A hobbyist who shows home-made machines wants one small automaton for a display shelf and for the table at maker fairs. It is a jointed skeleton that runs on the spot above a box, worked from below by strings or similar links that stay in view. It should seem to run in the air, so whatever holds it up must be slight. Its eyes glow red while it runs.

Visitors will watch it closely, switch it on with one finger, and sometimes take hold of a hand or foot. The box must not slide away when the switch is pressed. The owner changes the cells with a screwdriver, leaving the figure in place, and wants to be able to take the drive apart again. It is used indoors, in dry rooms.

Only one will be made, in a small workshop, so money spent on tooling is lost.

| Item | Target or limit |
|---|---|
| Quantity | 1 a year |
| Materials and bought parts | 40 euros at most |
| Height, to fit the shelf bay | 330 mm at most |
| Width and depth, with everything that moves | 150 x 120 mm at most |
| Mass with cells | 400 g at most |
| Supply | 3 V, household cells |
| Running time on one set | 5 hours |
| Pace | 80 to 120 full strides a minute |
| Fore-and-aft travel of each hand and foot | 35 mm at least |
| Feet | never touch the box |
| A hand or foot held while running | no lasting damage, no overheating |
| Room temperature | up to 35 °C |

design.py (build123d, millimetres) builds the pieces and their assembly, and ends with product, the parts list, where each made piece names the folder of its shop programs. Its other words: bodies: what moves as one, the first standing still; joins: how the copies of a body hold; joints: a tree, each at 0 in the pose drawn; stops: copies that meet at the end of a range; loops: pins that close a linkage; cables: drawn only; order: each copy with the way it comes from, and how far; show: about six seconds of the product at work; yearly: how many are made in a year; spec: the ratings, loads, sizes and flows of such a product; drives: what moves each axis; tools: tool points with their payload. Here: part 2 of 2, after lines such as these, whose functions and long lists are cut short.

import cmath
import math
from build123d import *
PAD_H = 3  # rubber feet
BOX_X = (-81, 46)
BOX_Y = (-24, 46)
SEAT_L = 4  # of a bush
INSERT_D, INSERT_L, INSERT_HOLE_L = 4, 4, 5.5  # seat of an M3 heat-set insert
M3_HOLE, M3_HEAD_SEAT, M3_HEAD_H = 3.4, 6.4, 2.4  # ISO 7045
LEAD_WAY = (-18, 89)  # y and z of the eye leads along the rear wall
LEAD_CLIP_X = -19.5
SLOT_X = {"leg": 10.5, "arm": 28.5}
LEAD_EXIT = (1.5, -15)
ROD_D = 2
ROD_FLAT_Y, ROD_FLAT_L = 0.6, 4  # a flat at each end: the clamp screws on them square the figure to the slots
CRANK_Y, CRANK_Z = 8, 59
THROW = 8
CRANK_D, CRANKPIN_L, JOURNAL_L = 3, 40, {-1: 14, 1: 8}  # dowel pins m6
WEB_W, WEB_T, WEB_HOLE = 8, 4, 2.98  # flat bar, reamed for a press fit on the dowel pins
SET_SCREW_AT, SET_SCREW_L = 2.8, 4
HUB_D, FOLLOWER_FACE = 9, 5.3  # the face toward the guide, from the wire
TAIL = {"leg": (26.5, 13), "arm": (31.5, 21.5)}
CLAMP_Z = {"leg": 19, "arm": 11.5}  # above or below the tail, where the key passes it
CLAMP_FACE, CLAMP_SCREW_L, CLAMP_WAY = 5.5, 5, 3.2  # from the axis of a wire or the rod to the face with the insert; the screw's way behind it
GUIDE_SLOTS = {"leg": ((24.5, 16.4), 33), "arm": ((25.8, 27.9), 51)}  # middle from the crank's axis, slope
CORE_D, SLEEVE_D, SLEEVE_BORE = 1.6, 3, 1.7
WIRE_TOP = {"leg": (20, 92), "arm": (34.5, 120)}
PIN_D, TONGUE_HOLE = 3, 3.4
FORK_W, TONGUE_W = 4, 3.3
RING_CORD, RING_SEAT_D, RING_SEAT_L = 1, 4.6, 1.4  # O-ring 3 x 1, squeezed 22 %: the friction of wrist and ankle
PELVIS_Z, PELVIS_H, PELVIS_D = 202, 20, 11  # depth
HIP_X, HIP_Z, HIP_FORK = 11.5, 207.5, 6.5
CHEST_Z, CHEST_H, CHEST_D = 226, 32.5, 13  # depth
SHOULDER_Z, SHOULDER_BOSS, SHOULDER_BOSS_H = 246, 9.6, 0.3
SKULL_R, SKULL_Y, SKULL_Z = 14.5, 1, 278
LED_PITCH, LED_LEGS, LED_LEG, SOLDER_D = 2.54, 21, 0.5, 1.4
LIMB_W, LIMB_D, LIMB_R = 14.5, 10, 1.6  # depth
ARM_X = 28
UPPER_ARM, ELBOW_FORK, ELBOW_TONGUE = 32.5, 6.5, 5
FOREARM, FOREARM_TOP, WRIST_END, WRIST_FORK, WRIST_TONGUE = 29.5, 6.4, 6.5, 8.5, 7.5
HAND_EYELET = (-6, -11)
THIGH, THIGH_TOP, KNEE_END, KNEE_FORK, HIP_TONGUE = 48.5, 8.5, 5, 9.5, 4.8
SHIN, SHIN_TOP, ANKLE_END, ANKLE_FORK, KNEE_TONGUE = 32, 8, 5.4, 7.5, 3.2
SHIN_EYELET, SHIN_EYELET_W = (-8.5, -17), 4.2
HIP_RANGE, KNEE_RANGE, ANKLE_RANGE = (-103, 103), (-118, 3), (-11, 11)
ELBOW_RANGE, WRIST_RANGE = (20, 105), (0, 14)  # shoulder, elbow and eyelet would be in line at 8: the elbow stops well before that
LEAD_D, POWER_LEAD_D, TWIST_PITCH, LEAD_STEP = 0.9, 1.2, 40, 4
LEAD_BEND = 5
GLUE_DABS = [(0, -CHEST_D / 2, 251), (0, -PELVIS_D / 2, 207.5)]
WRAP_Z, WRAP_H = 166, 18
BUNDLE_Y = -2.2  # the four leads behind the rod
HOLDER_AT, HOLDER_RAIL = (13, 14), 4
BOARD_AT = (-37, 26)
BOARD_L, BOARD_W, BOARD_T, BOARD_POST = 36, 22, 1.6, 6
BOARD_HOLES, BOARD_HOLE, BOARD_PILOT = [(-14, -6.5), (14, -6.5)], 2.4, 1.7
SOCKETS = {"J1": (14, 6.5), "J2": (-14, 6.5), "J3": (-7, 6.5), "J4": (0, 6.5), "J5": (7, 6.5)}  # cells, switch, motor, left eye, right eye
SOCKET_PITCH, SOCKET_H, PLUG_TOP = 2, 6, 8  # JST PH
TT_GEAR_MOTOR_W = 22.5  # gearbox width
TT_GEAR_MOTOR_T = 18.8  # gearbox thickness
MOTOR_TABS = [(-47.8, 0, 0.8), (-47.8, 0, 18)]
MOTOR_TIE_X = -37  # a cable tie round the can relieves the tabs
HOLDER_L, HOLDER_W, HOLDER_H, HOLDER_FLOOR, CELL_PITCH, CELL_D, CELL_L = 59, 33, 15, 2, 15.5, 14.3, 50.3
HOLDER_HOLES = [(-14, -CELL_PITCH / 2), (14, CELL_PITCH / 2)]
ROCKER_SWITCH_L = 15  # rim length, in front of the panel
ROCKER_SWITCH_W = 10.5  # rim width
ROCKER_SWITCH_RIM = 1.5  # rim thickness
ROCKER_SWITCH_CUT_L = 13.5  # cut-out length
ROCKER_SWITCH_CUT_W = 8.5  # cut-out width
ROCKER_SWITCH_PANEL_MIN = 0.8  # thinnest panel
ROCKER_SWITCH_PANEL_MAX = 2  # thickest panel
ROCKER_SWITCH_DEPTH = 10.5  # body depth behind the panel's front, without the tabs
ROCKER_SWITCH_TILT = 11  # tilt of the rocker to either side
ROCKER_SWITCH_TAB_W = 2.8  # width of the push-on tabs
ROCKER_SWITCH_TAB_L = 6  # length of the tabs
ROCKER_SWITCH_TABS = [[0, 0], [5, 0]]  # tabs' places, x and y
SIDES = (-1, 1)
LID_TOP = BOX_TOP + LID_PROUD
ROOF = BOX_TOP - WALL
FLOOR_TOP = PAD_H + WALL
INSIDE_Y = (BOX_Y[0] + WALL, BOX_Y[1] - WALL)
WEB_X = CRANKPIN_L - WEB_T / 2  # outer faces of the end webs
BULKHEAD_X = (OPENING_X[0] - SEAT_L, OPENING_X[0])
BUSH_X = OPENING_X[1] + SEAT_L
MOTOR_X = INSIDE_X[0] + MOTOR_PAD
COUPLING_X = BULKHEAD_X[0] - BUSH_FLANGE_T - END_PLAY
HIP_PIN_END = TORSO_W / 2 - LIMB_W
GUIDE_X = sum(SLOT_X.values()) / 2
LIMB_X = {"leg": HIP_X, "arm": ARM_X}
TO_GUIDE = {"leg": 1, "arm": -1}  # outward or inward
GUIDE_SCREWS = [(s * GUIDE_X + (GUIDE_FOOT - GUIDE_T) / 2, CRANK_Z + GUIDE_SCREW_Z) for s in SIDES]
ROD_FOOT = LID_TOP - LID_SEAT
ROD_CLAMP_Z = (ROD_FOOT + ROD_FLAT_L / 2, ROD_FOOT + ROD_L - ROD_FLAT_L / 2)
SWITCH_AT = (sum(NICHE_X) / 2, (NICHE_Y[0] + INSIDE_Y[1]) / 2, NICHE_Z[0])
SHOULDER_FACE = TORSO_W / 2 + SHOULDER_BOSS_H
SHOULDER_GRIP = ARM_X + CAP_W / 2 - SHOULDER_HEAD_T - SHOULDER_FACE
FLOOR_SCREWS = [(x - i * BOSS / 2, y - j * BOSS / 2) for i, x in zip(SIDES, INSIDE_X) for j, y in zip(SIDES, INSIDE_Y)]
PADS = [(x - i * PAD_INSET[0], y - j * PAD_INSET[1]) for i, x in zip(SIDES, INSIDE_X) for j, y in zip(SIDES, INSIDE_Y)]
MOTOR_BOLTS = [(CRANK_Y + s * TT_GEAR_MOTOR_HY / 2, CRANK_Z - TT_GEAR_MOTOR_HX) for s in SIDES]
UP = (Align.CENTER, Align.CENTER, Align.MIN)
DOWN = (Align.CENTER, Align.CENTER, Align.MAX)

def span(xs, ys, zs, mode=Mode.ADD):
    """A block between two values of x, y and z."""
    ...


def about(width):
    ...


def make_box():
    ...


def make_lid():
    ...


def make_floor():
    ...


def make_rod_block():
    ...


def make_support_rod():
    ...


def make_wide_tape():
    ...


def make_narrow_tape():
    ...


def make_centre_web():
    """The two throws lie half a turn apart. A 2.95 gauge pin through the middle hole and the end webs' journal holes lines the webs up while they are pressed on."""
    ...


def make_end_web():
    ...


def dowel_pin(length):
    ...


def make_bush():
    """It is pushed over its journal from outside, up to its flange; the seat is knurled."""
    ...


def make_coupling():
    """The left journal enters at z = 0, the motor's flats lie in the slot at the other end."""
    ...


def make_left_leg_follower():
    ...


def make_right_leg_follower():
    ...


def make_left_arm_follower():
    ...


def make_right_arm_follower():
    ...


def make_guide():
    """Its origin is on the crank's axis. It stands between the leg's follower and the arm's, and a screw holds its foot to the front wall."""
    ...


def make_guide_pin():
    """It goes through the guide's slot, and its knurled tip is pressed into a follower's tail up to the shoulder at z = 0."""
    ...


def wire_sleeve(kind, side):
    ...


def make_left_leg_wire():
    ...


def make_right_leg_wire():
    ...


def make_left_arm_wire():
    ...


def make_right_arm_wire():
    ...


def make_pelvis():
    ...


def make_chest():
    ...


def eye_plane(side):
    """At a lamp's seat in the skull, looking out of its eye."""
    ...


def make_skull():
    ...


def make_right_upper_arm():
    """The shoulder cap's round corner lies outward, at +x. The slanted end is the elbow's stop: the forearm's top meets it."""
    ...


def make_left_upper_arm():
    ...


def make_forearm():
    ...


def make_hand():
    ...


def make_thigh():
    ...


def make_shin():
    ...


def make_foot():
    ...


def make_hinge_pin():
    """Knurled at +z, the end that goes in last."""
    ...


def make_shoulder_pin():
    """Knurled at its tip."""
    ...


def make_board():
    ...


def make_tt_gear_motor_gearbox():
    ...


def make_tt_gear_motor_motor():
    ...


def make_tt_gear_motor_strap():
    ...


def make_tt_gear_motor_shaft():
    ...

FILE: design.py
def make_rocker_switch_housing():
    with BuildPart() as housing:
        with Locations((0, 0, ROCKER_SWITCH_RIM / 2)):
            Box(ROCKER_SWITCH_L, ROCKER_SWITCH_W, ROCKER_SWITCH_RIM)
        fillet(housing.edges().filter_by(Axis.Z), 1)
        chamfer(housing.faces().sort_by(Axis.Z)[-1].edges(), 0.5)
        with Locations((0, 0, -ROCKER_SWITCH_DEPTH / 2)):
            Box(ROCKER_SWITCH_CUT_L - 0.3, ROCKER_SWITCH_CUT_W - 0.3, ROCKER_SWITCH_DEPTH)
        with BuildSketch(Plane.XZ):  # snap wedges at both ends; their slopes take every panel thickness
            end = ROCKER_SWITCH_CUT_L / 2 - 0.2
            Polygon((end, -ROCKER_SWITCH_PANEL_MIN), (end + 0.75, -ROCKER_SWITCH_PANEL_MAX - 0.4), (end, -ROCKER_SWITCH_DEPTH * 0.65), align=None)
            mirror(about=Plane.YZ)
        extrude(amount=ROCKER_SWITCH_CUT_W * 0.22, both=True)
        with Locations((0, 0, -2.5 - ROCKER_SWITCH_L / 10)):  # well for the rocker
            Box(ROCKER_SWITCH_CUT_L - 2.3, ROCKER_SWITCH_CUT_W - 1.7, ROCKER_SWITCH_L, align=(Align.CENTER, Align.CENTER, Align.MIN), mode=Mode.SUBTRACT)
        with Locations(Location((0, 0, ROCKER_SWITCH_RIM / 2), (90, 0, 0))):
            Cylinder(0.65, ROCKER_SWITCH_CUT_W - 0.8, mode=Mode.SUBTRACT)  # the rocker's pivots snap in here
        with Locations(*[(x, y, -ROCKER_SWITCH_DEPTH - ROCKER_SWITCH_TAB_L / 2) for x, y in ROCKER_SWITCH_TABS]):
            Box(0.8, ROCKER_SWITCH_TAB_W, ROCKER_SWITCH_TAB_L)
        with Locations(*[Location((x, y, -ROCKER_SWITCH_DEPTH - ROCKER_SWITCH_TAB_L * 0.6), (0, 90, 0)) for x, y in ROCKER_SWITCH_TABS]):
            Cylinder(ROCKER_SWITCH_TAB_W / 7, 2, mode=Mode.SUBTRACT)
    return housing.part


def make_rocker_switch_rocker():
    r, slope = ROCKER_SWITCH_CUT_L / 2 - 1.3, math.tan(math.radians(ROCKER_SWITCH_TILT))
    top = ROCKER_SWITCH_RIM / 2 + 0.3  # height of the V's bottom above the pivot
    with BuildPart() as level:
        with BuildSketch(Plane.XZ):
            Circle(r)
            Polygon((0, top), (r, top + r * slope), (r, -2), (-r, -2), (-r, top + r * slope), align=None, mode=Mode.INTERSECT)
        extrude(amount=ROCKER_SWITCH_CUT_W / 2 - 1, both=True)
        with Locations(Location((0, 0, 0), (90, 0, 0))):
            Cylinder(0.6, ROCKER_SWITCH_CUT_W - 0.9)
        with BuildSketch(Plane(Location((0.55 * r, 0, top + 0.55 * r * slope), (0, -ROCKER_SWITCH_TILT, 0)))):
            Rectangle(r * 0.4, 0.6)  # I: on
        extrude(amount=-0.2, mode=Mode.SUBTRACT)
        with BuildSketch(Plane(Location((-0.55 * r, 0, top + 0.55 * r * slope), (0, ROCKER_SWITCH_TILT, 0)))):
            Circle(r * 0.2)  # O: off
            Circle(r * 0.2 - 0.5, mode=Mode.SUBTRACT)
        extrude(amount=-0.2, mode=Mode.SUBTRACT)
    with BuildPart() as rocker:
        with Locations(Location((0, 0, ROCKER_SWITCH_RIM / 2), (0, -ROCKER_SWITCH_TILT, 0))):
            add(level.part)
    return rocker.part


CELL_Z = HOLDER_FLOOR + CELL_D / 2
CONTACT_X = HOLDER_L / 2 - 1.5
PLUS_X = CONTACT_X - 1  # a cell's plus cap bears here


def make_holder_tray():
    with BuildPart() as tray:
        Box(HOLDER_L, HOLDER_W, HOLDER_H, align=UP)
        fillet(tray.edges().filter_by(Axis.Z), 1)
        with Locations((0, 0, HOLDER_FLOOR)):
            Box(2 * CONTACT_X, HOLDER_W - 2.4, HOLDER_H, align=UP, mode=Mode.SUBTRACT)
        with BuildSketch(Plane.YZ):  # clips that reach over the cells
            with Locations((0, HOLDER_FLOOR)):
                Rectangle(HOLDER_W, CELL_Z + 3 - HOLDER_FLOOR, align=(Align.CENTER, Align.MIN))
            with Locations(*[(s * CELL_PITCH / 2, CELL_Z) for s in SIDES]):
                Circle(CELL_D / 2 + 0.25, mode=Mode.SUBTRACT)
        extrude(amount=4, both=True)
        with Locations((-12, 0, HOLDER_H), (12, 0, HOLDER_H)):
            Box(16, HOLDER_W, HOLDER_H + 3, mode=Mode.SUBTRACT)  # room for fingers
        with Locations(*[(x, y, HOLDER_FLOOR) for x, y in HOLDER_HOLES]):
            CounterSinkHole(1.6, 3.4, counter_sink_angle=90)
    return tray.part


def make_holder_contacts():
    """A stud and a conical spring for each cell; a bridge at +x, two solder tags at -x."""
    with BuildPart() as contacts:
        span((CONTACT_X - 0.4, CONTACT_X), about(CELL_PITCH + 10), (CELL_Z - 2.5, CELL_Z + 5))
        for side in SIDES:
            y = side * CELL_PITCH / 2
            span((-CONTACT_X, 0.4 - CONTACT_X), (y - 5, y + 5), (CELL_Z - 5, CELL_Z + 5))
            span((-CONTACT_X, 0.4 - CONTACT_X), (y - 1.2, y + 1.2), (CELL_Z, HOLDER_H + 3))
            with Locations(Plane((-side * (CONTACT_X - 0.4), y, CELL_Z), z_dir=(side, 0, 0))):
                Cylinder(2.2, 0.6, align=UP)
            with Locations(Plane((side * (CONTACT_X - 0.4), y, CELL_Z), z_dir=(-side, 0, 0))):
                length = CONTACT_X - 0.4 + PLUS_X - CELL_L + 0.3  # pressed in by its cell
                Cone(4.4, 2.8, length, align=UP)
                Cone(3.8, 2.2, length, align=UP, mode=Mode.SUBTRACT)
    return contacts.part


def make_cell():
    with BuildPart() as cell:
        Cylinder(CELL_D / 2, CELL_L - 1.2, align=UP)
        chamfer(cell.edges().filter_by(GeomType.CIRCLE), 0.4)
        Cylinder(2.55, CELL_L, align=UP)
    return cell.part


def make_socket():
    with BuildPart() as socket:
        Box(5.9, 4.5, SOCKET_H, align=UP)
        with Locations((0, 0, 1.5)):
            Box(4.9, 3.5, SOCKET_H, align=UP, mode=Mode.SUBTRACT)
        with Locations((0, -2, 2.5)):
            Box(1.2, 1, SOCKET_H, align=UP, mode=Mode.SUBTRACT)  # keyway
    return socket.part


def make_plug():
    with BuildPart() as plug:
        span(about(4.94), about(3.5), (1.5, PLUG_TOP))  # tight in its socket
        span(about(5.8), about(4.4), (SOCKET_H + 0.5, PLUG_TOP))
        span(about(1), (-2.2, 0), (3, PLUG_TOP))  # key
    return plug.part


def make_led():
    """T-1 lamp with its flange on z = 0."""
    with BuildPart() as led:
        Cylinder(1.9, 1, align=UP)
        Cylinder(1.5, 3.7, align=UP)
        with Locations((0, 0, 3.7)):
            Sphere(1.5)
    return led.part


def make_led_legs():
    with BuildPart() as legs:
        with Locations((-LED_PITCH / 2, 0), (LED_PITCH / 2, 0)):
            Box(LED_LEG, LED_LEG, LED_LEGS, align=DOWN)
    return legs.part


def make_solder_bead():
    """Round the end of a lamp's leg, where its lead is soldered on."""
    with BuildPart() as bead:
        Sphere(SOLDER_D / 2)
        Box(LED_LEG, LED_LEG, SOLDER_D, align=UP, mode=Mode.SUBTRACT)
    return bead.part


def make_glue_dab():
    """Lies on y = 0, over the four leads."""
    with BuildPart() as dab:
        for height, wide, long in ((0, 9, 10.5), (1.3, 6.4, 10), (2.7, 4.8, 8.6)):
            with BuildSketch(Plane.XZ.offset(height)):
                Ellipse(wide / 2, long / 2)
        loft()
        span(about(4.2), (-2.2, 0), about(12), Mode.SUBTRACT)
    return dab.part


def make_lead_wrap():
    with BuildPart() as wrap:
        with BuildSketch():
            for t, mode in ((0.2, Mode.ADD), (0, Mode.SUBTRACT)):
                with BuildSketch(mode=mode):
                    Circle(ROD_D / 2 + t)
                    with Locations((0, BUNDLE_Y)):
                        SlotOverall(4.4 + 2 * t, 2.5 + 2 * t)
        extrude(amount=WRAP_H)
    return wrap.part


def pan_screw(d, length, head_d, head_h, pointed=False):
    with BuildPart() as screw:
        Cylinder(head_d / 2, head_h, align=UP)
        fillet(screw.faces().sort_by(Axis.Z)[-1].edges(), head_h / 2)
        Cylinder(d / 2, length, align=DOWN)
        chamfer(screw.faces().sort_by(Axis.Z)[0].edges(), 0.35 * d if pointed else 0.3)
        with Locations((0, 0, head_h)):
            Box(d, d / 4, head_h / 2, align=DOWN, mode=Mode.SUBTRACT)
            Box(d / 4, d, head_h / 2, align=DOWN, mode=Mode.SUBTRACT)
    return screw.part


def make_holder_screw():
    with BuildPart() as screw:
        Cone(1.5, 3.36, 1.86, align=DOWN)
        Cylinder(1.5, 6, align=DOWN)
        with BuildSketch():
            RegularPolygon(1, 6, major_radius=False)
        extrude(amount=-1.3, mode=Mode.SUBTRACT)
    return screw.part


def set_screw(length):
    with BuildPart() as screw:
        Cylinder(1.5, length, align=DOWN)
        chamfer(screw.faces().sort_by(Axis.Z)[0].edges(), 0.35)
        with BuildSketch():
            RegularPolygon(0.75, 6, major_radius=False)
        extrude(amount=-1.5, mode=Mode.SUBTRACT)
    return screw.part


def make_lock_nut():
    with BuildPart() as nut:
        with BuildSketch():
            RegularPolygon(2.75, 6, major_radius=False)
        extrude(amount=2.4)
        with Locations((0, 0, 2.4)):
            Cone(2.6, 2.2, 1.6, align=UP)
        Cylinder(1.5, 4, align=UP, mode=Mode.SUBTRACT)
    return nut.part


def make_insert():
    with BuildPart() as insert:
        Cylinder(INSERT_D / 2, INSERT_L, align=DOWN)
        Cylinder(1.5, INSERT_L, align=DOWN, mode=Mode.SUBTRACT)
    return insert.part


def make_friction_ring():
    with BuildPart() as ring:
        Torus((PIN_D + RING_CORD) / 2, RING_CORD / 2)
    return ring.part


def make_motor_tie():
    """Round the strap and the motor's can, over both leads."""
    with BuildPart() as tie:
        with BuildSketch(Plane.YZ):
            RectangleRounded(TT_GEAR_MOTOR_W + 3.8, 19.6, 7)
            with Locations((TT_GEAR_MOTOR_W / 2 + 2.5, 0)):
                Rectangle(3.2, 4.5)  # its lock
            RectangleRounded(TT_GEAR_MOTOR_W + 1.8, 17.6, 6, mode=Mode.SUBTRACT)
        extrude(amount=1.25, both=True)
    return tie.part


def make_pad():
    with BuildPart() as pad:
        Cone(4.2, 5, PAD_H, align=DOWN)
    return pad.part




def swung(point, degrees):
    return point * cmath.rect(1, math.radians(degrees))


def at(x, point):
    return [x, point.real, point.imag]


def link(x, point, degrees):
    return Location(at(x, point), (degrees, 0, 0))


def limb(root, upper, eyelet, hook, bend):
    """The angles of a limb's two links, and its middle joint, when its eyelet is at the hook. bend: 1 for a knee, -1 for an elbow."""
    reach = hook - root
    first = math.degrees(cmath.phase(reach * 1j) + bend * math.acos((upper**2 + abs(reach) ** 2 - abs(eyelet) ** 2) / (2 * upper * abs(reach))))
    middle = root + swung(-upper * 1j, first)
    return first, math.degrees(cmath.phase((hook - middle) / eyelet)), middle


def guided(kind, pin):
    """Where a follower's guide pin stands in its slot, and how far follower and wire are turned, when its crankpin is at pin."""
    (middle, slope), tail = GUIDE_SLOTS[kind], complex(*TAIL[kind])
    seen = swung(pin - CRANK - complex(*middle), -slope)
    end = CRANK + complex(*middle) + swung(seen.real + math.sqrt(abs(tail) ** 2 - seen.imag**2), slope)
    return end, math.degrees(cmath.phase((end - pin) / tail))


CRANK = complex(CRANK_Y, CRANK_Z)
HIP, SHOULDER = HIP_Z * 1j, SHOULDER_Z * 1j
CRANKPIN = {s: CRANK + s * THROW * 1j for s in SIDES}
TAIL_AT, HOOK_AT, LEAN, WIRE_PLACE, THIGH_ANGLE, SHIN_ANGLE, KNEE, ANKLE, UPPER_ANGLE, FOREARM_ANGLE, ELBOW, WRIST = ({} for _ in range(12))
for s in SIDES:
    for kind in SLOT_X:
        TAIL_AT[kind, s], LEAN[kind, s] = guided(kind, CRANKPIN[s])
        HOOK_AT[kind, s] = CRANKPIN[s] + swung(complex(*WIRE_TOP[kind]), LEAN[kind, s])
        WIRE_PLACE[kind, s] = link(s * SLOT_X[kind], CRANKPIN[s], LEAN[kind, s])
    THIGH_ANGLE[s], SHIN_ANGLE[s], KNEE[s] = limb(HIP, THIGH, complex(*SHIN_EYELET), HOOK_AT["leg", s], 1)
    UPPER_ANGLE[s], FOREARM_ANGLE[s], ELBOW[s] = limb(SHOULDER, UPPER_ARM, complex(*HAND_EYELET) - FOREARM * 1j, HOOK_AT["arm", s], -1)
    ANKLE[s] = KNEE[s] + swung(-SHIN * 1j, SHIN_ANGLE[s])
    WRIST[s] = ELBOW[s] + swung(-FOREARM * 1j, FOREARM_ANGLE[s])


def along_x(point, way=1):
    """Places a piece with its z axis along x, and its x axis pointing down."""
    return Plane(point, x_dir=(0, 0, -1), z_dir=(way, 0, 0)).location


def along_y(point):
    """Places a piece with its z axis forward."""
    return Location(point, (-90, 0, 0))


MOTOR_PLACE = Plane(at(MOTOR_X, CRANK), x_dir=(0, 0, 1), z_dir=(1, 0, 0)).location
SWITCH_PLACE = Pos(SWITCH_AT)
HOLDER_PLACE = Pos(*HOLDER_AT, FLOOR_TOP + HOLDER_RAIL)
BOARD_PLACE = Pos(*BOARD_AT, FLOOR_TOP + BOARD_POST)
SKULL_PLACE = Pos(0, SKULL_Y, SKULL_Z)
WIRES = [(kind, s) for kind in SLOT_X for s in SIDES]
HINGES = [("hip", HIP_PIN_END + LIMB_W / 2, dict.fromkeys(SIDES, HIP)), ("knee", HIP_X, KNEE), ("ankle", HIP_X, ANKLE), ("elbow", ARM_X, ELBOW), ("wrist", ARM_X, WRIST)]

if __name__ == "__main__":
    thigh, shin, foot, forearm, hand = make_thigh(), make_shin(), make_foot(), make_forearm(), make_hand()
    hinge_pin, shoulder_pin, bush, guide, guide_pin = make_hinge_pin(), make_shoulder_pin(), make_bush(), make_guide(), make_guide_pin()
    end_web, crankpin, clamp_screw, solder_bead = make_end_web(), dowel_pin(CRANKPIN_L), set_screw(CLAMP_SCREW_L), make_solder_bead()
    led, led_legs, dab, cell, socket, plug, pad = make_led(), make_led_legs(), make_glue_dab(), make_cell(), make_socket(), make_plug(), make_pad()
    motor_bolt, short_screw, board_screw = pan_screw(3, 25, 5.6, M3_HEAD_H), pan_screw(3, 6, 5.6, M3_HEAD_H), pan_screw(2.2, 6.5, 4.2, 1.8, True)
    holder_screw, motor_nut, insert, friction_ring = make_holder_screw(), make_lock_nut(), make_insert(), make_friction_ring()
    assembly = Compound(children=[
        Pos() * make_box(),  # Box-1
        Pos() * make_lid(),  # Lid-1
        Pos() * make_floor(),  # Floor-1
        Pos() * make_wide_tape(),  # Wide tape-1
        Pos() * make_narrow_tape(),  # Narrow tape-1
        *[Location((x, y, PAD_H), (180, 0, 0)) * short_screw for x, y in FLOOR_SCREWS],  # Floor screw
        *[Location((x, y, FLOOR_TOP), (180, 0, 0)) * insert for x, y in FLOOR_SCREWS],  # Box insert
        *[Pos(x, y, PAD_H) * pad for x, y in PADS],  # Rubber foot
        Pos(0, 0, LID_TOP) * make_rod_block(),  # Rod block-1
        Pos(0, 0, ROD_FOOT) * make_support_rod(),  # Support rod-1
        *[along_y((0, CLAMP_FACE, z)) * insert for z in ROD_CLAMP_Z],  # Rod insert
        *[along_y((0, ROD_FLAT_Y + CLAMP_SCREW_L, z)) * clamp_screw for z in ROD_CLAMP_Z],  # Rod screw
        MOTOR_PLACE * make_tt_gear_motor_gearbox(),  # Gearbox-1
        MOTOR_PLACE * make_tt_gear_motor_motor(),  # Motor-1
        MOTOR_PLACE * make_tt_gear_motor_strap(),  # Motor strap-1
        MOTOR_PLACE * Rot(0, 0, 90) * make_tt_gear_motor_shaft(),  # Motor shaft-1
        MOTOR_PLACE * Pos(MOTOR_TIE_X, 0, TT_GEAR_MOTOR_T / 2) * make_motor_tie(),  # Motor tie-1
        *[along_x((BOX_X[0] + M3_HEAD_H, y, z), -1) * motor_bolt for y, z in MOTOR_BOLTS],  # Motor bolt
        *[along_x((MOTOR_X + TT_GEAR_MOTOR_T, y, z)) * motor_nut for y, z in MOTOR_BOLTS],  # Motor nut
        along_x(at(0, CRANK)) * make_centre_web(),  # Centre web-1
        *[along_x(at(s * (WEB_X - WEB_T / 2), CRANK)) * Rot(0, 0, 90 + 90 * s) * end_web for s in SIDES],  # End web
        *[along_x(at(s * WEB_X, CRANKPIN[s]), -s) * crankpin for s in SIDES],  # Crankpin
        along_x(at(WEB_T - WEB_X, CRANK), -1) * dowel_pin(JOURNAL_L[-1]),  # Left journal-1
        along_x(at(WEB_X - WEB_T, CRANK)) * dowel_pin(JOURNAL_L[1]),  # Right journal-1
        *[along_x(at(s * BUSH_X, CRANK), -s) * bush for s in SIDES],  # Bush
        along_x(at(COUPLING_X, CRANK), -1) * make_coupling(),  # Coupling-1
        Location((COUPLING_X - SET_SCREW_AT, CRANK_Y, CRANK_Z - CRANK_D / 2 - SET_SCREW_L), (180, 0, 0)) * set_screw(SET_SCREW_L),  # Set screw-1
        *[Pos(at(s * GUIDE_X, CRANK)) * guide for s in SIDES],  # Guide
        *[along_y((x, INSIDE_Y[1], z)) * insert for x, z in GUIDE_SCREWS],  # Guide insert
        *[along_y((x, BOX_Y[1], z)) * short_screw for x, z in GUIDE_SCREWS],  # Guide screw
        WIRE_PLACE["leg", -1] * make_left_leg_follower(),  # Left leg follower-1
        WIRE_PLACE["leg", 1] * make_right_leg_follower(),  # Right leg follower-1
        WIRE_PLACE["arm", -1] * make_left_arm_follower(),  # Left arm follower-1
        WIRE_PLACE["arm", 1] * make_right_arm_follower(),  # Right arm follower-1
        *[along_x(at(s * (SLOT_X[kind] + TO_GUIDE[kind] * FOLLOWER_FACE), TAIL_AT[kind, s]), -s * TO_GUIDE[kind]) * guide_pin for kind, s in WIRES],  # Guide pin
        *[WIRE_PLACE[kind, s] * along_y((0, CLAMP_FACE, CLAMP_Z[kind])) * insert for kind, s in WIRES],  # Clamp insert
        *[WIRE_PLACE[kind, s] * along_y((0, CORE_D / 2 + CLAMP_SCREW_L, CLAMP_Z[kind])) * clamp_screw for kind, s in WIRES],  # Clamp screw
        WIRE_PLACE["leg", -1] * make_left_leg_wire(),  # Left leg wire-1
        WIRE_PLACE["leg", 1] * make_right_leg_wire(),  # Right leg wire-1
        WIRE_PLACE["arm", -1] * make_left_arm_wire(),  # Left arm wire-1
        WIRE_PLACE["arm", 1] * make_right_arm_wire(),  # Right arm wire-1
        WIRE_PLACE["leg", -1] * wire_sleeve("leg", -1),  # Left leg sleeve-1
        WIRE_PLACE["leg", 1] * wire_sleeve("leg", 1),  # Right leg sleeve-1
        WIRE_PLACE["arm", -1] * wire_sleeve("arm", -1),  # Left arm sleeve-1
        WIRE_PLACE["arm", 1] * wire_sleeve("arm", 1),  # Right arm sleeve-1
        Pos(0, 0, PELVIS_Z) * make_pelvis(),  # Pelvis-1
        Pos(0, 0, CHEST_Z) * make_chest(),  # Chest-1
        SKULL_PLACE * make_skull(),  # Skull-1
        *[SKULL_PLACE * eye_plane(s).location * led for s in SIDES],  # Eye LED
        *[SKULL_PLACE * eye_plane(s).location * led_legs for s in SIDES],  # Eye LED legs
        *[SKULL_PLACE * eye_plane(s).location * Pos(leg * LED_PITCH / 2, 0, -LED_LEGS) * solder_bead for s in SIDES for leg in SIDES],  # Solder bead
        *[link(s * HIP_X, HIP, THIGH_ANGLE[s]) * thigh for s in SIDES],  # Thigh
        *[link(s * HIP_X, KNEE[s], SHIN_ANGLE[s]) * shin for s in SIDES],  # Shin
        *[link(s * HIP_X, ANKLE[s], SHIN_ANGLE[s]) * foot for s in SIDES],  # Foot
        link(-ARM_X, SHOULDER, UPPER_ANGLE[-1]) * make_left_upper_arm(),  # Left upper arm-1
        link(ARM_X, SHOULDER, UPPER_ANGLE[1]) * make_right_upper_arm(),  # Right upper arm-1
        *[link(s * ARM_X, ELBOW[s], FOREARM_ANGLE[s]) * forearm for s in SIDES],  # Forearm
        *[link(s * ARM_X, WRIST[s], FOREARM_ANGLE[s]) * hand for s in SIDES],  # Hand
        *[along_x(at(s * x, point[s]), s if name == "hip" else 1) * hinge_pin for name, x, point in HINGES for s in SIDES],  # Hinge pin
        *[along_x(at(s * x - RING_SEAT_L + (TONGUE_W + RING_CORD) / 2, point[s])) * friction_ring for x, point in ((HIP_X, ANKLE), (ARM_X, WRIST)) for s in SIDES],  # Friction ring
        *[along_x(at(s * (SHOULDER_FACE + SHOULDER_GRIP), SHOULDER), -s) * shoulder_pin for s in SIDES],  # Shoulder pin
        Pos(GLUE_DABS[0]) * dab,  # Chest glue-1
        Pos(GLUE_DABS[1]) * dab,  # Pelvis glue-1
        Pos(0, 0, WRAP_Z) * make_lead_wrap(),  # Lead wrap-1
        SWITCH_PLACE * make_rocker_switch_housing(),  # Switch-1
        SWITCH_PLACE * make_rocker_switch_rocker(),  # Switch rocker-1
        HOLDER_PLACE * make_holder_tray(),  # Cell holder-1
        HOLDER_PLACE * make_holder_contacts(),  # Cell contacts-1
        *[HOLDER_PLACE * along_x((s * (CELL_L - PLUS_X), s * CELL_PITCH / 2, CELL_Z), -s) * cell for s in SIDES],  # Cell
        *[HOLDER_PLACE * Pos(x, y, HOLDER_FLOOR - 0.04) * holder_screw for x, y in HOLDER_HOLES],  # Holder screw
        *[HOLDER_PLACE * Pos(x, y, 0) * insert for x, y in HOLDER_HOLES],  # Floor insert
        BOARD_PLACE * make_board(),  # Board-1
        *[BOARD_PLACE * Pos(x, y, BOARD_T) * board_screw for x, y in BOARD_HOLES],  # Board screw
        *[BOARD_PLACE * Pos(x, y, BOARD_T) * socket for x, y in SOCKETS.values()],  # Socket
        *[BOARD_PLACE * Pos(x, y, BOARD_T) * plug for x, y in SOCKETS.values()],  # Plug
    ])

BONE, BLACK = "#dedacd plastic", "#18181c plastic"
MOTOR_UNIT = "TT gear motor 1:48, 3-6 V, 200 rpm, shaft on one side"
SWITCH_UNIT = "rectangular rocker switch 15 x 10.5, cut-out 13.5 x 8.5, 1-pole, 3 A"
HOLDER_UNIT = "battery holder 2 x AA, 59 x 33 x 15, solder tags, 3 V"
LED_UNIT = "red LED 3 mm, 2 V 20 mA"
HANDS = {-1: "left", 1: "right"}


def made(name, material, finish):
    return {name: {"folder": name.lower().replace(" ", "_"), "material": material, "finish": finish}}


pieces = {
    **{k: v for name in ("Box", "Lid", "Floor") for k, v in made(name, "PETG", BLACK).items()},
    **{k: v for name in ("Skull", "Chest", "Pelvis", "Left upper arm", "Right upper arm", "Forearm", "Hand", "Thigh", "Shin", "Foot") for k, v in made(name, "PLA", BONE).items()},
    **{k: v for name in ("Hinge pin", "Shoulder pin", "Guide pin", "Bush") for k, v in made(name, "acetal (POM)", BONE).items()},
    **{k: v | {"set": True} for kind, s in WIRES for k, v in made(f"{HANDS[s].title()} {kind} wire", "stainless steel 304", "stainless steel").items()},  # spring-hard drawn wire, yield above 1,200 MPa
    **{k: v for kind, s in WIRES for k, v in made(f"{HANDS[s].title()} {kind} follower", "PETG", BLACK).items()},
    **{k: v for name in ("Centre web", "End web") for k, v in made(name, "aluminium 6061-T6", "aluminium").items()},

    **made("Rod block", "PLA", "#6b3d1e plastic"),
    **made("Support rod", "spring steel", "blackened steel"),
    **made("Coupling", "brass C360", "brass"),
    **made("Guide", "PETG", "white plastic"),
    **made("Board", "FR4", "green plastic"),
    **{f"{hand} {kind} sleeve": {"bought": "PVC sleeving 3 x 1.7, green", "material": "PVC", "finish": "#6f7422 plastic", "flexible": True} for hand in ("Left", "Right") for kind in ("leg", "arm")},
    "Wide tape": {"bought": "clear adhesive tape, 28 wide", "material": "acetate", "finish": "clear", "flexible": True},
    "Narrow tape": {"bought": "clear adhesive tape, 12 wide", "material": "acetate", "finish": "clear", "flexible": True},
    "Lead wrap": {"bought": "paper masking tape, 18 wide", "material": "paper", "finish": "#eadfb8 plastic", "flexible": True},
    "Chest glue": {"bought": "dab of amber resin glue", "material": "resin", "finish": "#dcb566 plastic"},
    "Pelvis glue": {"bought": "dab of pale resin glue", "material": "resin", "finish": "#d6c6a0 plastic"},
    "Solder bead": {"bought": "bead of soft solder", "material": "tin", "finish": "tin"},
    "Gearbox": {"bought": MOTOR_UNIT, "material": "abs", "finish": "yellow plastic", "grams": 11},
    "Motor": {"bought": MOTOR_UNIT, "material": "zinc steel", "finish": "zinc steel", "grams": 17},
    "Motor strap": {"bought": MOTOR_UNIT, "material": "pc", "finish": "clear", "grams": 0.4, "flexible": True},
    "Motor shaft": {"bought": MOTOR_UNIT, "material": "nylon", "finish": "white plastic", "grams": 1},
    "Switch": {"bought": SWITCH_UNIT, "material": "pa66", "finish": "black plastic", "grams": 1.4},
    "Switch rocker": {"bought": SWITCH_UNIT, "material": "pa66", "finish": "black plastic", "grams": 0.5},
    "Cell holder": {"bought": HOLDER_UNIT, "material": "PP", "finish": "black plastic", "grams": 8},
    "Cell contacts": {"bought": HOLDER_UNIT, "material": "spring steel, nickel plated", "finish": "nickel", "grams": 1.5, "flexible": True},
    "Cell": {"bought": "CELL AA", "grams": 23},
    "Eye LED": {"bought": LED_UNIT, "material": "epoxy", "finish": "red plastic", "grams": 0.1},
    "Eye LED legs": {"bought": LED_UNIT, "material": "tinned copper", "finish": "tin", "grams": 0.1},
    "Socket": {"bought": "JST PH header B2B-PH-K, 2 pins, 2 A", "material": "pa66", "finish": "white plastic", "grams": 0.15},
    "Plug": {"bought": "JST PH plug PHR-2 with crimp contacts, 2 A", "material": "pa66", "finish": "white plastic", "grams": 0.15},
    "Motor tie": {"bought": "cable tie 100 x 2.5", "material": "pa66", "finish": "white plastic", "flexible": True},
    "Friction ring": {"bought": "ORING 3x1", "material": "silicone", "finish": "white plastic"},
    "Motor bolt": {"bought": "ISO7045 M3x25"},
    "Motor nut": {"bought": "ISO10511 M3"},
    "Crankpin": {"bought": f"ISO2338 {CRANK_D}x{CRANKPIN_L}"},
    "Left journal": {"bought": f"ISO2338 {CRANK_D}x{JOURNAL_L[-1]}"},
    "Right journal": {"bought": f"ISO2338 {CRANK_D}x{JOURNAL_L[1]}"},
    "Set screw": {"bought": f"ISO4026 M3x{SET_SCREW_L}"},  # with thread locker
    "Clamp screw": {"bought": f"ISO4026 M3x{CLAMP_SCREW_L}"},
    "Rod screw": {"bought": f"ISO4026 M3x{CLAMP_SCREW_L}"},
    "Guide screw": {"bought": "ISO7045 M3x6"},
    "Floor screw": {"bought": "ISO7045 M3x6"},
    "Board screw": {"bought": "TAPPING 2.2x6.5"},
    "Holder screw": {"bought": "ISO10642 M3x6"},
    **{f"{name} insert": {"bought": "INSERT M3x4"} for name in ("Box", "Floor", "Guide", "Clamp", "Rod")},
    "Rubber foot": {"bought": "FOOT 10x3"},
}

X, MINUS_X, FORWARD, ABOVE, BELOW = (1, 0, 0), (-1, 0, 0), (0, 1, 0), (0, 0, 1), (0, 0, -1)


def copies(name, count):
    return [f"{name}-{k + 1}" for k in range(count)]


def below(degrees):
    """The direction in which a link hangs."""
    return at(0, swung(-1j, degrees))


def hinge(name, on, moves, x, point, travel=None, now=0, **more):
    return {"name": name, "type": "hinge", "on": on, "moves": moves, "at": at(x, point), "axis": X, **({"range": [end - now for end in travel]} if travel else {}), **more}


bodies = {"frame": ["Box-1"], "crank": ["Centre web-1", *copies("End web", 2), *copies("Crankpin", 2), "Left journal-1", "Right journal-1", "Coupling-1", "Set screw-1", "Motor shaft-1"], "rocker": ["Switch rocker-1"]}
joints = [
    hinge("crank", "frame", "crank", BULKHEAD_X[0] + SEAT_L / 2, CRANK, after={"left wrist": 0, "right wrist": 0}),
    {"name": "switch", "type": "hinge", "on": "frame", "moves": "rocker", "at": [*SWITCH_AT[:2], SWITCH_AT[2] + ROCKER_SWITCH_RIM / 2], "axis": FORWARD, "range": [0, 2 * ROCKER_SWITCH_TILT]},
]
joins = [
    *[[tape, held, "glue"] for tape in ("Wide tape-1", "Narrow tape-1") for held in ("Box-1", "Lid-1")],  # self-adhesive, and peeled to lift the lid
    *[[pad, "Floor-1", "glue"] for pad in copies("Rubber foot", 4)],  # self-adhesive
    ["Lead wrap-1", "Support rod-1", "glue"],  # self-adhesive
    *[[insert, "Box-1", "press"] for insert in copies("Box insert", 4)],  # knurled and melted in
    *[[insert, "Floor-1", "press"] for insert in copies("Floor insert", 2)],  # knurled and melted in
    *[[insert, held, "press"] for insert, held in zip(copies("Guide insert", 2) + copies("Rod insert", 2), [*copies("Guide", 2), "Lid-1", "Pelvis-1"])],  # knurled and melted in
    *[[plug, socket, "press"] for plug, socket in zip(copies("Plug", 5), copies("Socket", 5))],  # a friction lock, pulled by hand
    *[[bush, "Box-1", "press"] for bush in copies("Bush", 2)],
    *[[bead, f"Eye LED legs-{k // 2 + 1}", "solder"] for k, bead in enumerate(copies("Solder bead", 4))],
    *[[socket, "Board-1", "solder"] for socket in copies("Socket", 5)],
    *[[led, "Skull-1", "glue"] for led in copies("Eye LED", 2)],
    *[[cell, "Cell holder-1", "snap"] for cell in copies("Cell", 2)],
    ["Motor tie-1", "Motor strap-1", "tie"],
    ["Switch-1", "Box-1", "snap"],
    ["Rod block-1", "Lid-1", "glue"],
    ["Chest-1", "Pelvis-1", "glue"],
    ["Skull-1", "Chest-1", "glue"],
    ["Chest glue-1", "Chest-1", "glue"],
    ["Pelvis glue-1", "Pelvis-1", "glue"],
]
loops, stops, bench_steps, crank_steps, hip_steps, shoulder_steps = [], [], [], [], [], []
wire_steps, clamp_steps = {kind: [] for kind in SLOT_X}, []
for n, s in enumerate(SIDES, 1):
    side, Side = HANDS[s], HANDS[s].title()
    hip_pin, knee_pin, ankle_pin, elbow_pin, wrist_pin = copies("Hinge pin", 10)[n - 1 :: 2]
    thigh, shin, foot, forearm, hand, shoulder_pin = (f"{name}-{n}" for name in ("Thigh", "Shin", "Foot", "Forearm", "Hand", "Shoulder pin"))
    ankle_ring, wrist_ring = copies("Friction ring", 4)[n - 1 :: 2]
    upper_arm = f"{Side} upper arm-1"
    bodies |= {f"{side} thigh": [thigh, knee_pin], f"{side} shin": [shin, ankle_pin], f"{side} foot": [foot, ankle_ring], f"{side} upper arm": [upper_arm, elbow_pin], f"{side} forearm": [forearm, wrist_pin], f"{side} hand": [hand, wrist_ring]}
    joins += [[pin, fork, "press"] for pin, fork in ((hip_pin, "Pelvis-1"), (knee_pin, thigh), (ankle_pin, shin), (shoulder_pin, "Chest-1"), (elbow_pin, upper_arm), (wrist_pin, forearm))]
    joints += [
        hinge(f"{side} hip", "frame", f"{side} thigh", s * HIP_X, HIP, HIP_RANGE, THIGH_ANGLE[s]),
        hinge(f"{side} knee", f"{side} thigh", f"{side} shin", s * HIP_X, KNEE[s], KNEE_RANGE, SHIN_ANGLE[s] - THIGH_ANGLE[s]),
        hinge(f"{side} ankle", f"{side} shin", f"{side} foot", s * HIP_X, ANKLE[s], ANKLE_RANGE, holds_by=[ankle_ring, ankle_pin]),
        hinge(f"{side} shoulder", "frame", f"{side} upper arm", s * ARM_X, SHOULDER),
        hinge(f"{side} elbow", f"{side} upper arm", f"{side} forearm", s * ARM_X, ELBOW[s], ELBOW_RANGE, FOREARM_ANGLE[s] - UPPER_ANGLE[s]),
        hinge(f"{side} wrist", f"{side} forearm", f"{side} hand", s * ARM_X, WRIST[s], WRIST_RANGE, holds_by=[wrist_ring, wrist_pin]),
    ]
    stops += [
        {"joint": f"{side} elbow", "at": ELBOW_RANGE[0] - FOREARM_ANGLE[s] + UPPER_ANGLE[s], "between": [forearm, upper_arm]},
        {"joint": f"{side} wrist", "at": WRIST_RANGE[0], "between": [hand, forearm]},
    ]
    out, follower_steps = [s, 0, 0], [{"put": [f"Guide-{n}"]}, {"put": [f"Guide insert-{n}"], "from": FORWARD, "travel": 6}]
    for kind, end in (("leg", "shin"), ("arm", "hand")):
        wire, way, lean = f"{side} {kind} wire", s * TO_GUIDE[kind], LEAN[kind, s]
        core, sleeve, carrier = (f"{Side} {kind} {name}-1" for name in ("wire", "sleeve", "follower"))
        guide_pin, clamp_insert, clamp_screw = (f"{name}-{WIRES.index((kind, s)) + 1}" for name in ("Guide pin", "Clamp insert", "Clamp screw"))
        bodies[wire] = [carrier, guide_pin, clamp_insert, clamp_screw, core, sleeve]
        joins += [[guide_pin, carrier, "press"], [clamp_insert, carrier, "press"]]  # the insert is knurled and melted in
        joints.append(hinge(f"{side} {kind} crankpin", "crank", wire, s * SLOT_X[kind], CRANKPIN[s]))
        loops += [
            {"between": ["frame", wire], "type": "slot", "at": at(s * GUIDE_X, TAIL_AT[kind, s]), "axis": X, "along": at(0, swung(1, GUIDE_SLOTS[kind][1]))},
            {"between": [f"{side} {end}", wire], "at": at(s * LIMB_X[kind], HOOK_AT[kind, s]), "axis": X},
        ]
        bench_steps += [
            {"group": f"{side} {kind} follower", "steps": [{"put": [carrier]}, {"put": [clamp_insert], "from": at(0, swung(1, lean)), "travel": 6}]},
            {"group": wire, "steps": [{"put": [core]}, {"put": [sleeve], "in_place": "threaded"}]},
        ]
        follower_steps += [{"put": [f"@{side} {kind} follower"], "from": [-way, 0, 0], "travel": 10}, {"put": [guide_pin], "from": [way, 0, 0], "travel": 15}]
        wire_steps[kind] += [{"put": [f"@{wire}"], "from": at(0, swung(1j, lean)), "travel": 50}, {"put": [f"@{side} {kind}"], "from": out, "travel": 30}]
        clamp_steps.append({"put": [clamp_screw], "from": at(0, swung(1, lean)), "travel": 50})
    crankpin, end_web, journal = f"Crankpin-{n}", f"End web-{n}", f"{Side} journal-1"
    joins += [[crankpin, "Centre web-1", "press"], [crankpin, end_web, "press"], [journal, end_web, "press"]]
    crank_steps += [
        {"put": [crankpin], "from": out, "travel": 6},
        {"put": [f"@{side} followers"], "from": out, "travel": 40},
        {"put": [end_web], "from": out, "travel": 6},
    ]
    hip_steps.append({"put": [hip_pin], "from": out, "travel": 16})
    shoulder_steps.append({"put": [shoulder_pin], "from": out, "travel": 26})
    bench_steps += [
        {"group": f"{side} followers", "steps": follower_steps},
        {"group": f"{side} foot", "steps": [{"put": [foot]}, {"put": [ankle_ring], "from": X, "travel": 5}]},
        {"group": f"{side} hand", "steps": [{"put": [hand]}, {"put": [wrist_ring], "from": X, "travel": 5}]},
        {"group": f"{side} leg", "steps": [
            {"put": [thigh]},
            {"put": [shin], "from": below(THIGH_ANGLE[s]), "travel": 20},
            {"put": [knee_pin], "from": X, "travel": 16},
            {"put": [f"@{side} foot"], "from": below(SHIN_ANGLE[s]), "travel": 20},
            {"put": [ankle_pin], "from": X, "travel": 16}]},
        {"group": f"{side} arm", "steps": [
            {"put": [upper_arm]},
            {"put": [forearm], "from": below(UPPER_ANGLE[s]), "travel": 20},
            {"put": [elbow_pin], "from": X, "travel": 16},
            {"put": [f"@{side} hand"], "from": below(FOREARM_ANGLE[s]), "travel": 20},
            {"put": [wrist_pin], "from": X, "travel": 16}]},
    ]

order = [
    *bench_steps,
    {"group": "torso", "steps": [
        {"put": ["Pelvis-1"]},
        {"put": ["Rod insert-2"], "from": FORWARD, "travel": 6},
        {"put": ["Chest-1"], "from": FORWARD, "travel": 15},
        {"put": ["Skull-1"], "from": ABOVE, "travel": 15},
        *[{"put": [f"Eye LED-{n}", f"Eye LED legs-{n}"], "from": list(eye_plane(s).z_dir), "travel": 30} for n, s in enumerate(SIDES, 1)],
        *[{"put": copies("Solder bead", 4)[2 * n : 2 * n + 2], "from": list(-eye_plane(s).z_dir), "travel": 3} for n, s in enumerate(SIDES)]]},
    {"group": "lid", "steps": [
        {"put": ["Lid-1"]},
        {"put": ["Rod insert-1"], "from": FORWARD, "travel": 6},
        {"put": ["Support rod-1"], "from": ABOVE, "travel": 15},
        {"put": ["Rod screw-1"], "from": FORWARD, "travel": 8},
        {"put": ["Rod block-1"], "from": ABOVE, "travel": 115}]},
    {"group": "board", "steps": [
        {"put": ["Board-1"]},
        {"put": copies("Socket", 5), "from": ABOVE, "travel": 10}]},
    {"group": "floor", "steps": [
        {"put": ["Floor-1"]},
        {"put": copies("Floor insert", 2), "from": ABOVE, "travel": 6},
        {"put": ["Cell holder-1", "Cell contacts-1"], "from": ABOVE, "travel": 20},
        {"put": copies("Holder screw", 2), "from": ABOVE, "travel": 20},
        {"put": ["@board"], "from": ABOVE, "travel": 10},
        {"put": copies("Board screw", 2), "from": ABOVE, "travel": 15},
        {"put": copies("Plug", 5), "from": ABOVE, "travel": 10},  # those of the box's leads go in just before the floor is closed
        {"put": copies("Cell", 2), "from": ABOVE, "travel": 20},
        {"put": copies("Rubber foot", 4), "from": BELOW, "travel": 5}]},
    {"group": "crank", "steps": [
        {"put": ["Centre web-1"]},
        *crank_steps,
        *[{"put": [f"{HANDS[s].title()} journal-1"], "from": [s, 0, 0], "travel": 6} for s in SIDES]]},
    {"put": ["Box-1"]},
    {"put": copies("Box insert", 4), "from": BELOW, "travel": 8},
    {"put": ["@crank"], "from": BELOW, "travel": 100},
    {"put": ["Bush-1"], "path": [[-11, 0, 0], [0, 0, -70]]},
    {"put": ["Bush-2"], "from": X, "travel": 10},
    {"put": copies("Guide screw", 2), "from": FORWARD, "travel": 10},
    {"put": ["Coupling-1"], "path": [[-6, 0, 0], [0, 0, -70]]},
    {"put": ["Set screw-1"], "from": BELOW, "travel": 65},
    {"put": ["Gearbox-1", "Motor-1", "Motor strap-1", "Motor shaft-1"], "from": BELOW, "travel": 85},
    {"put": copies("Motor bolt", 2), "from": MINUS_X, "travel": 32},
    {"put": copies("Motor nut", 2), "path": [[6, 0, 0], [0, 0, -50]]},
    {"put": ["Motor tie-1"], "in_place": "tied"},
    {"put": ["Switch-1", "Switch rocker-1"], "path": [[0, 0, 18], [0, 20, 0]]},
    {"put": ["@lid"], "from": ABOVE, "travel": 15},
    {"put": ["Wide tape-1", "Narrow tape-1"], "from": ABOVE, "travel": 30},
    *wire_steps["leg"],  # a wire goes down through its slot into its follower, and the limb slides on to its straight end
    {"put": ["@torso"], "from": ABOVE, "travel": 20},
    {"put": ["Rod screw-2"], "from": FORWARD, "travel": 8},
    *hip_steps,
    *wire_steps["arm"],
    *shoulder_steps,
    *clamp_steps,  # each with its throw down, and the limb lifted 2.5 from the stop of its knee or elbow; then the hooks are bent
    {"put": ["Chest glue-1", "Pelvis glue-1"], "in_place": "poured"},
    {"put": ["Lead wrap-1"], "in_place": "wound"},
    {"put": ["@floor"], "from": BELOW, "travel": 30},
    {"put": copies("Floor screw", 4), "from": BELOW, "travel": 15},
]


def lead(d, finish, course):
    steps = round(course.length / LEAD_STEP)
    return {"d": d, "finish": finish, "through": [["frame", list(course @ (k / steps)), list(course % (k / steps))] for k in range(steps + 1)]}


def plug_top(socket, pin):
    """Pin 1 is plus; 1.5 is the plug's middle."""
    x, y = SOCKETS[socket]
    return BOARD_PLACE.position + Vector(x + (pin - 1.5) * SOCKET_PITCH, y, BOARD_T + PLUG_TOP)


def power_lead(colour, corners, socket, pin, over):
    """From a terminal round the corners, and from the height over straight down into its plug."""
    end = plug_top(socket, pin)
    return lead(POWER_LEAD_D, f"{colour} pvc", FilletPolyline(*corners, (end.X, end.Y, over), end, radius=LEAD_BEND))


def eye_leads(s, socket):
    """A twisted pair: from a lamp's legs down the back and the rod, through the lid and along the rear wall to its plug."""
    back, (exit_x, exit_y), (way_y, way_z) = -CHEST_D / 2 - 1.1, LEAD_EXIT, LEAD_WAY
    course = Spline(
        (s * 7, -13, 279), (s * 3.6, -12.6, 271), (s * 1.4, -8.8, 263), (s, back, 257), (s, back, 251), (s, back, 245), (s * 1.5, back - 0.4, 235), (s, back, 224),
        *[(s, -PELVIS_D / 2 - 1.1, z) for z in (214, 208, 202)], (s, -4.3, 193), *[(s, BUNDLE_Y, z) for z in (WRAP_Z + WRAP_H + 1, WRAP_Z + WRAP_H / 2, WRAP_Z)],
        (s + 0.4, -2.6, 145), (s + 0.7, -4.5, 123), (s + 1, -10.5, 110), (exit_x + s, exit_y, LID_TOP + 1), (exit_x + s, exit_y, ROOF - 1),
        (-4, way_y + 1, way_z + 1 - s), *[(x, way_y, way_z - s) for x in (-14, LEAD_CLIP_X, -30, BULKHEAD_X[1], BULKHEAD_X[0] - 1)],
        *[(-48 + s, way_y, z) for z in (way_z - 6, 60, 30)], (-47 + s, -11, 13), (-45 + 1.5 * s, 2, 15), (-41 + 2 * s, 11, 28), (-36 + 3 * s, 25, 37), *[plug_top(socket, 1.5) + Vector(0, 0, z) for z in (9, 6)])
    steps, across, strands = round(course.length / LEAD_STEP), Vector(1, 0, 0), ([], [])
    for k in range(steps + 1):
        point, way = course @ (k / steps), course % (k / steps)
        across = (across - way * across.dot(way)).normalized().rotate(Axis((0, 0, 0), way), 360 * LEAD_STEP / TWIST_PITCH if k else 0)
        for strand, sign in zip(strands, SIDES):
            strand.append(point + across * sign * (LEAD_D / 2 + 0.02))
    legs = [SKULL_PLACE.position + eye_plane(s).from_local_coords((sign * LED_PITCH / 2, 0, -LED_LEGS)) for sign in SIDES]
    ends = [plug_top(socket, pin) for pin in (1, 2)]
    return [lead(LEAD_D, "white pvc", Spline(leg, leg + (strand[0] - leg).normalized(), *strand, end + Vector(ABOVE), end)) for leg, strand, end in zip(legs, strands, ends)]


tags = [HOLDER_PLACE.position + Vector(0.2 - CONTACT_X, s * CELL_PITCH / 2, HOLDER_H + 3) for s in (1, -1)]
switch_tabs = [(SWITCH_PLACE * Pos(x, 0, -ROCKER_SWITCH_DEPTH - ROCKER_SWITCH_TAB_L)).position for x, _ in ROCKER_SWITCH_TABS]
motor_tabs = [(MOTOR_PLACE * Pos(tab)).position for tab in MOTOR_TABS]

# One rail: 3 V from two AA cells, 0.2 A running, 1.1 A stalled. Cells to J1, then a resettable fuse (0.35 A hold, 0.75 A trip); the rocker switch at J2 is the stop and cuts everything.
# Gearmotor: J3, with 100 nF and a diode across it. Eye LEDs: J4 and J5, 100 ohms each, 10 mA. There is no brake, encoder, sensor or fan.
# The eye leads are threaded through lid and bulkhead before their contacts go into the plugs. All leads have slack for the floor to come down 40
cables = [
    power_lead("red", [tags[0], tags[0] + Vector(0, 0, 6)], "J1", 1, 33),
    power_lead("black", [tags[1], tags[1] + Vector(0, 0, 10)], "J1", 2, 37),
    power_lead("red", [switch_tabs[0], switch_tabs[0] - Vector(0, 0, 5), (-72, 39, 14), (-70, 27, 14), (-62, 27, 28.5)], "J2", 1, 28.5),
    power_lead("red", [switch_tabs[1], switch_tabs[1] - Vector(0, 0, 5), (-60, 36, 16), (-46, 41, 15), (-46, 41, 33)], "J2", 2, 33),
    power_lead("red", [motor_tabs[0], (-75.7, CRANK_Y, 28.5), (-75.7, 22, 28.5), (-50, 22, 28.5), (-47, 24, 36)], "J3", 1, 36),
    power_lead("black", [motor_tabs[1], (-59.5, CRANK_Y, 28.5), (-49, 12, 28.5), (-44, 22, 38)], "J3", 2, 38),
    *eye_leads(-1, "J4"),
    *eye_leads(1, "J5"),
]

product = {
    "name": "3D printed string-driven walking skeleton",
    "yearly": 1,  # a hobbyist's one-off
    "pieces": pieces,
    "bodies": bodies,
    "joins": joins,
    "joints": joints,
    "stops": stops,
    "loops": loops,
    "drives": [{"joint": "crank", "by": ["Gearbox-1", "Motor shaft-1"], "rated": 0.01, "peak": 0.04, "speed": 600}],
    "tools": [{"on": f"Hand-{n}", "at": at(s * ARM_X, HOOK_AT["arm", s]), "payload_kg": 0} for n, s in enumerate(SIDES, 1)],  # the hands' eyelets; they carry nothing
    "cables": cables,
    "order": order,
    "show": [{"move": {"switch": 2 * ROCKER_SWITCH_TILT}, "seconds": 0.4}, {"light": True, "seconds": 0.4}, {"move": {"crank": 2880, "left wrist": 0, "right wrist": 0}, "seconds": 4.8, "steady": True}],
    "spec": {"grams": 340, "volts": 3},
}
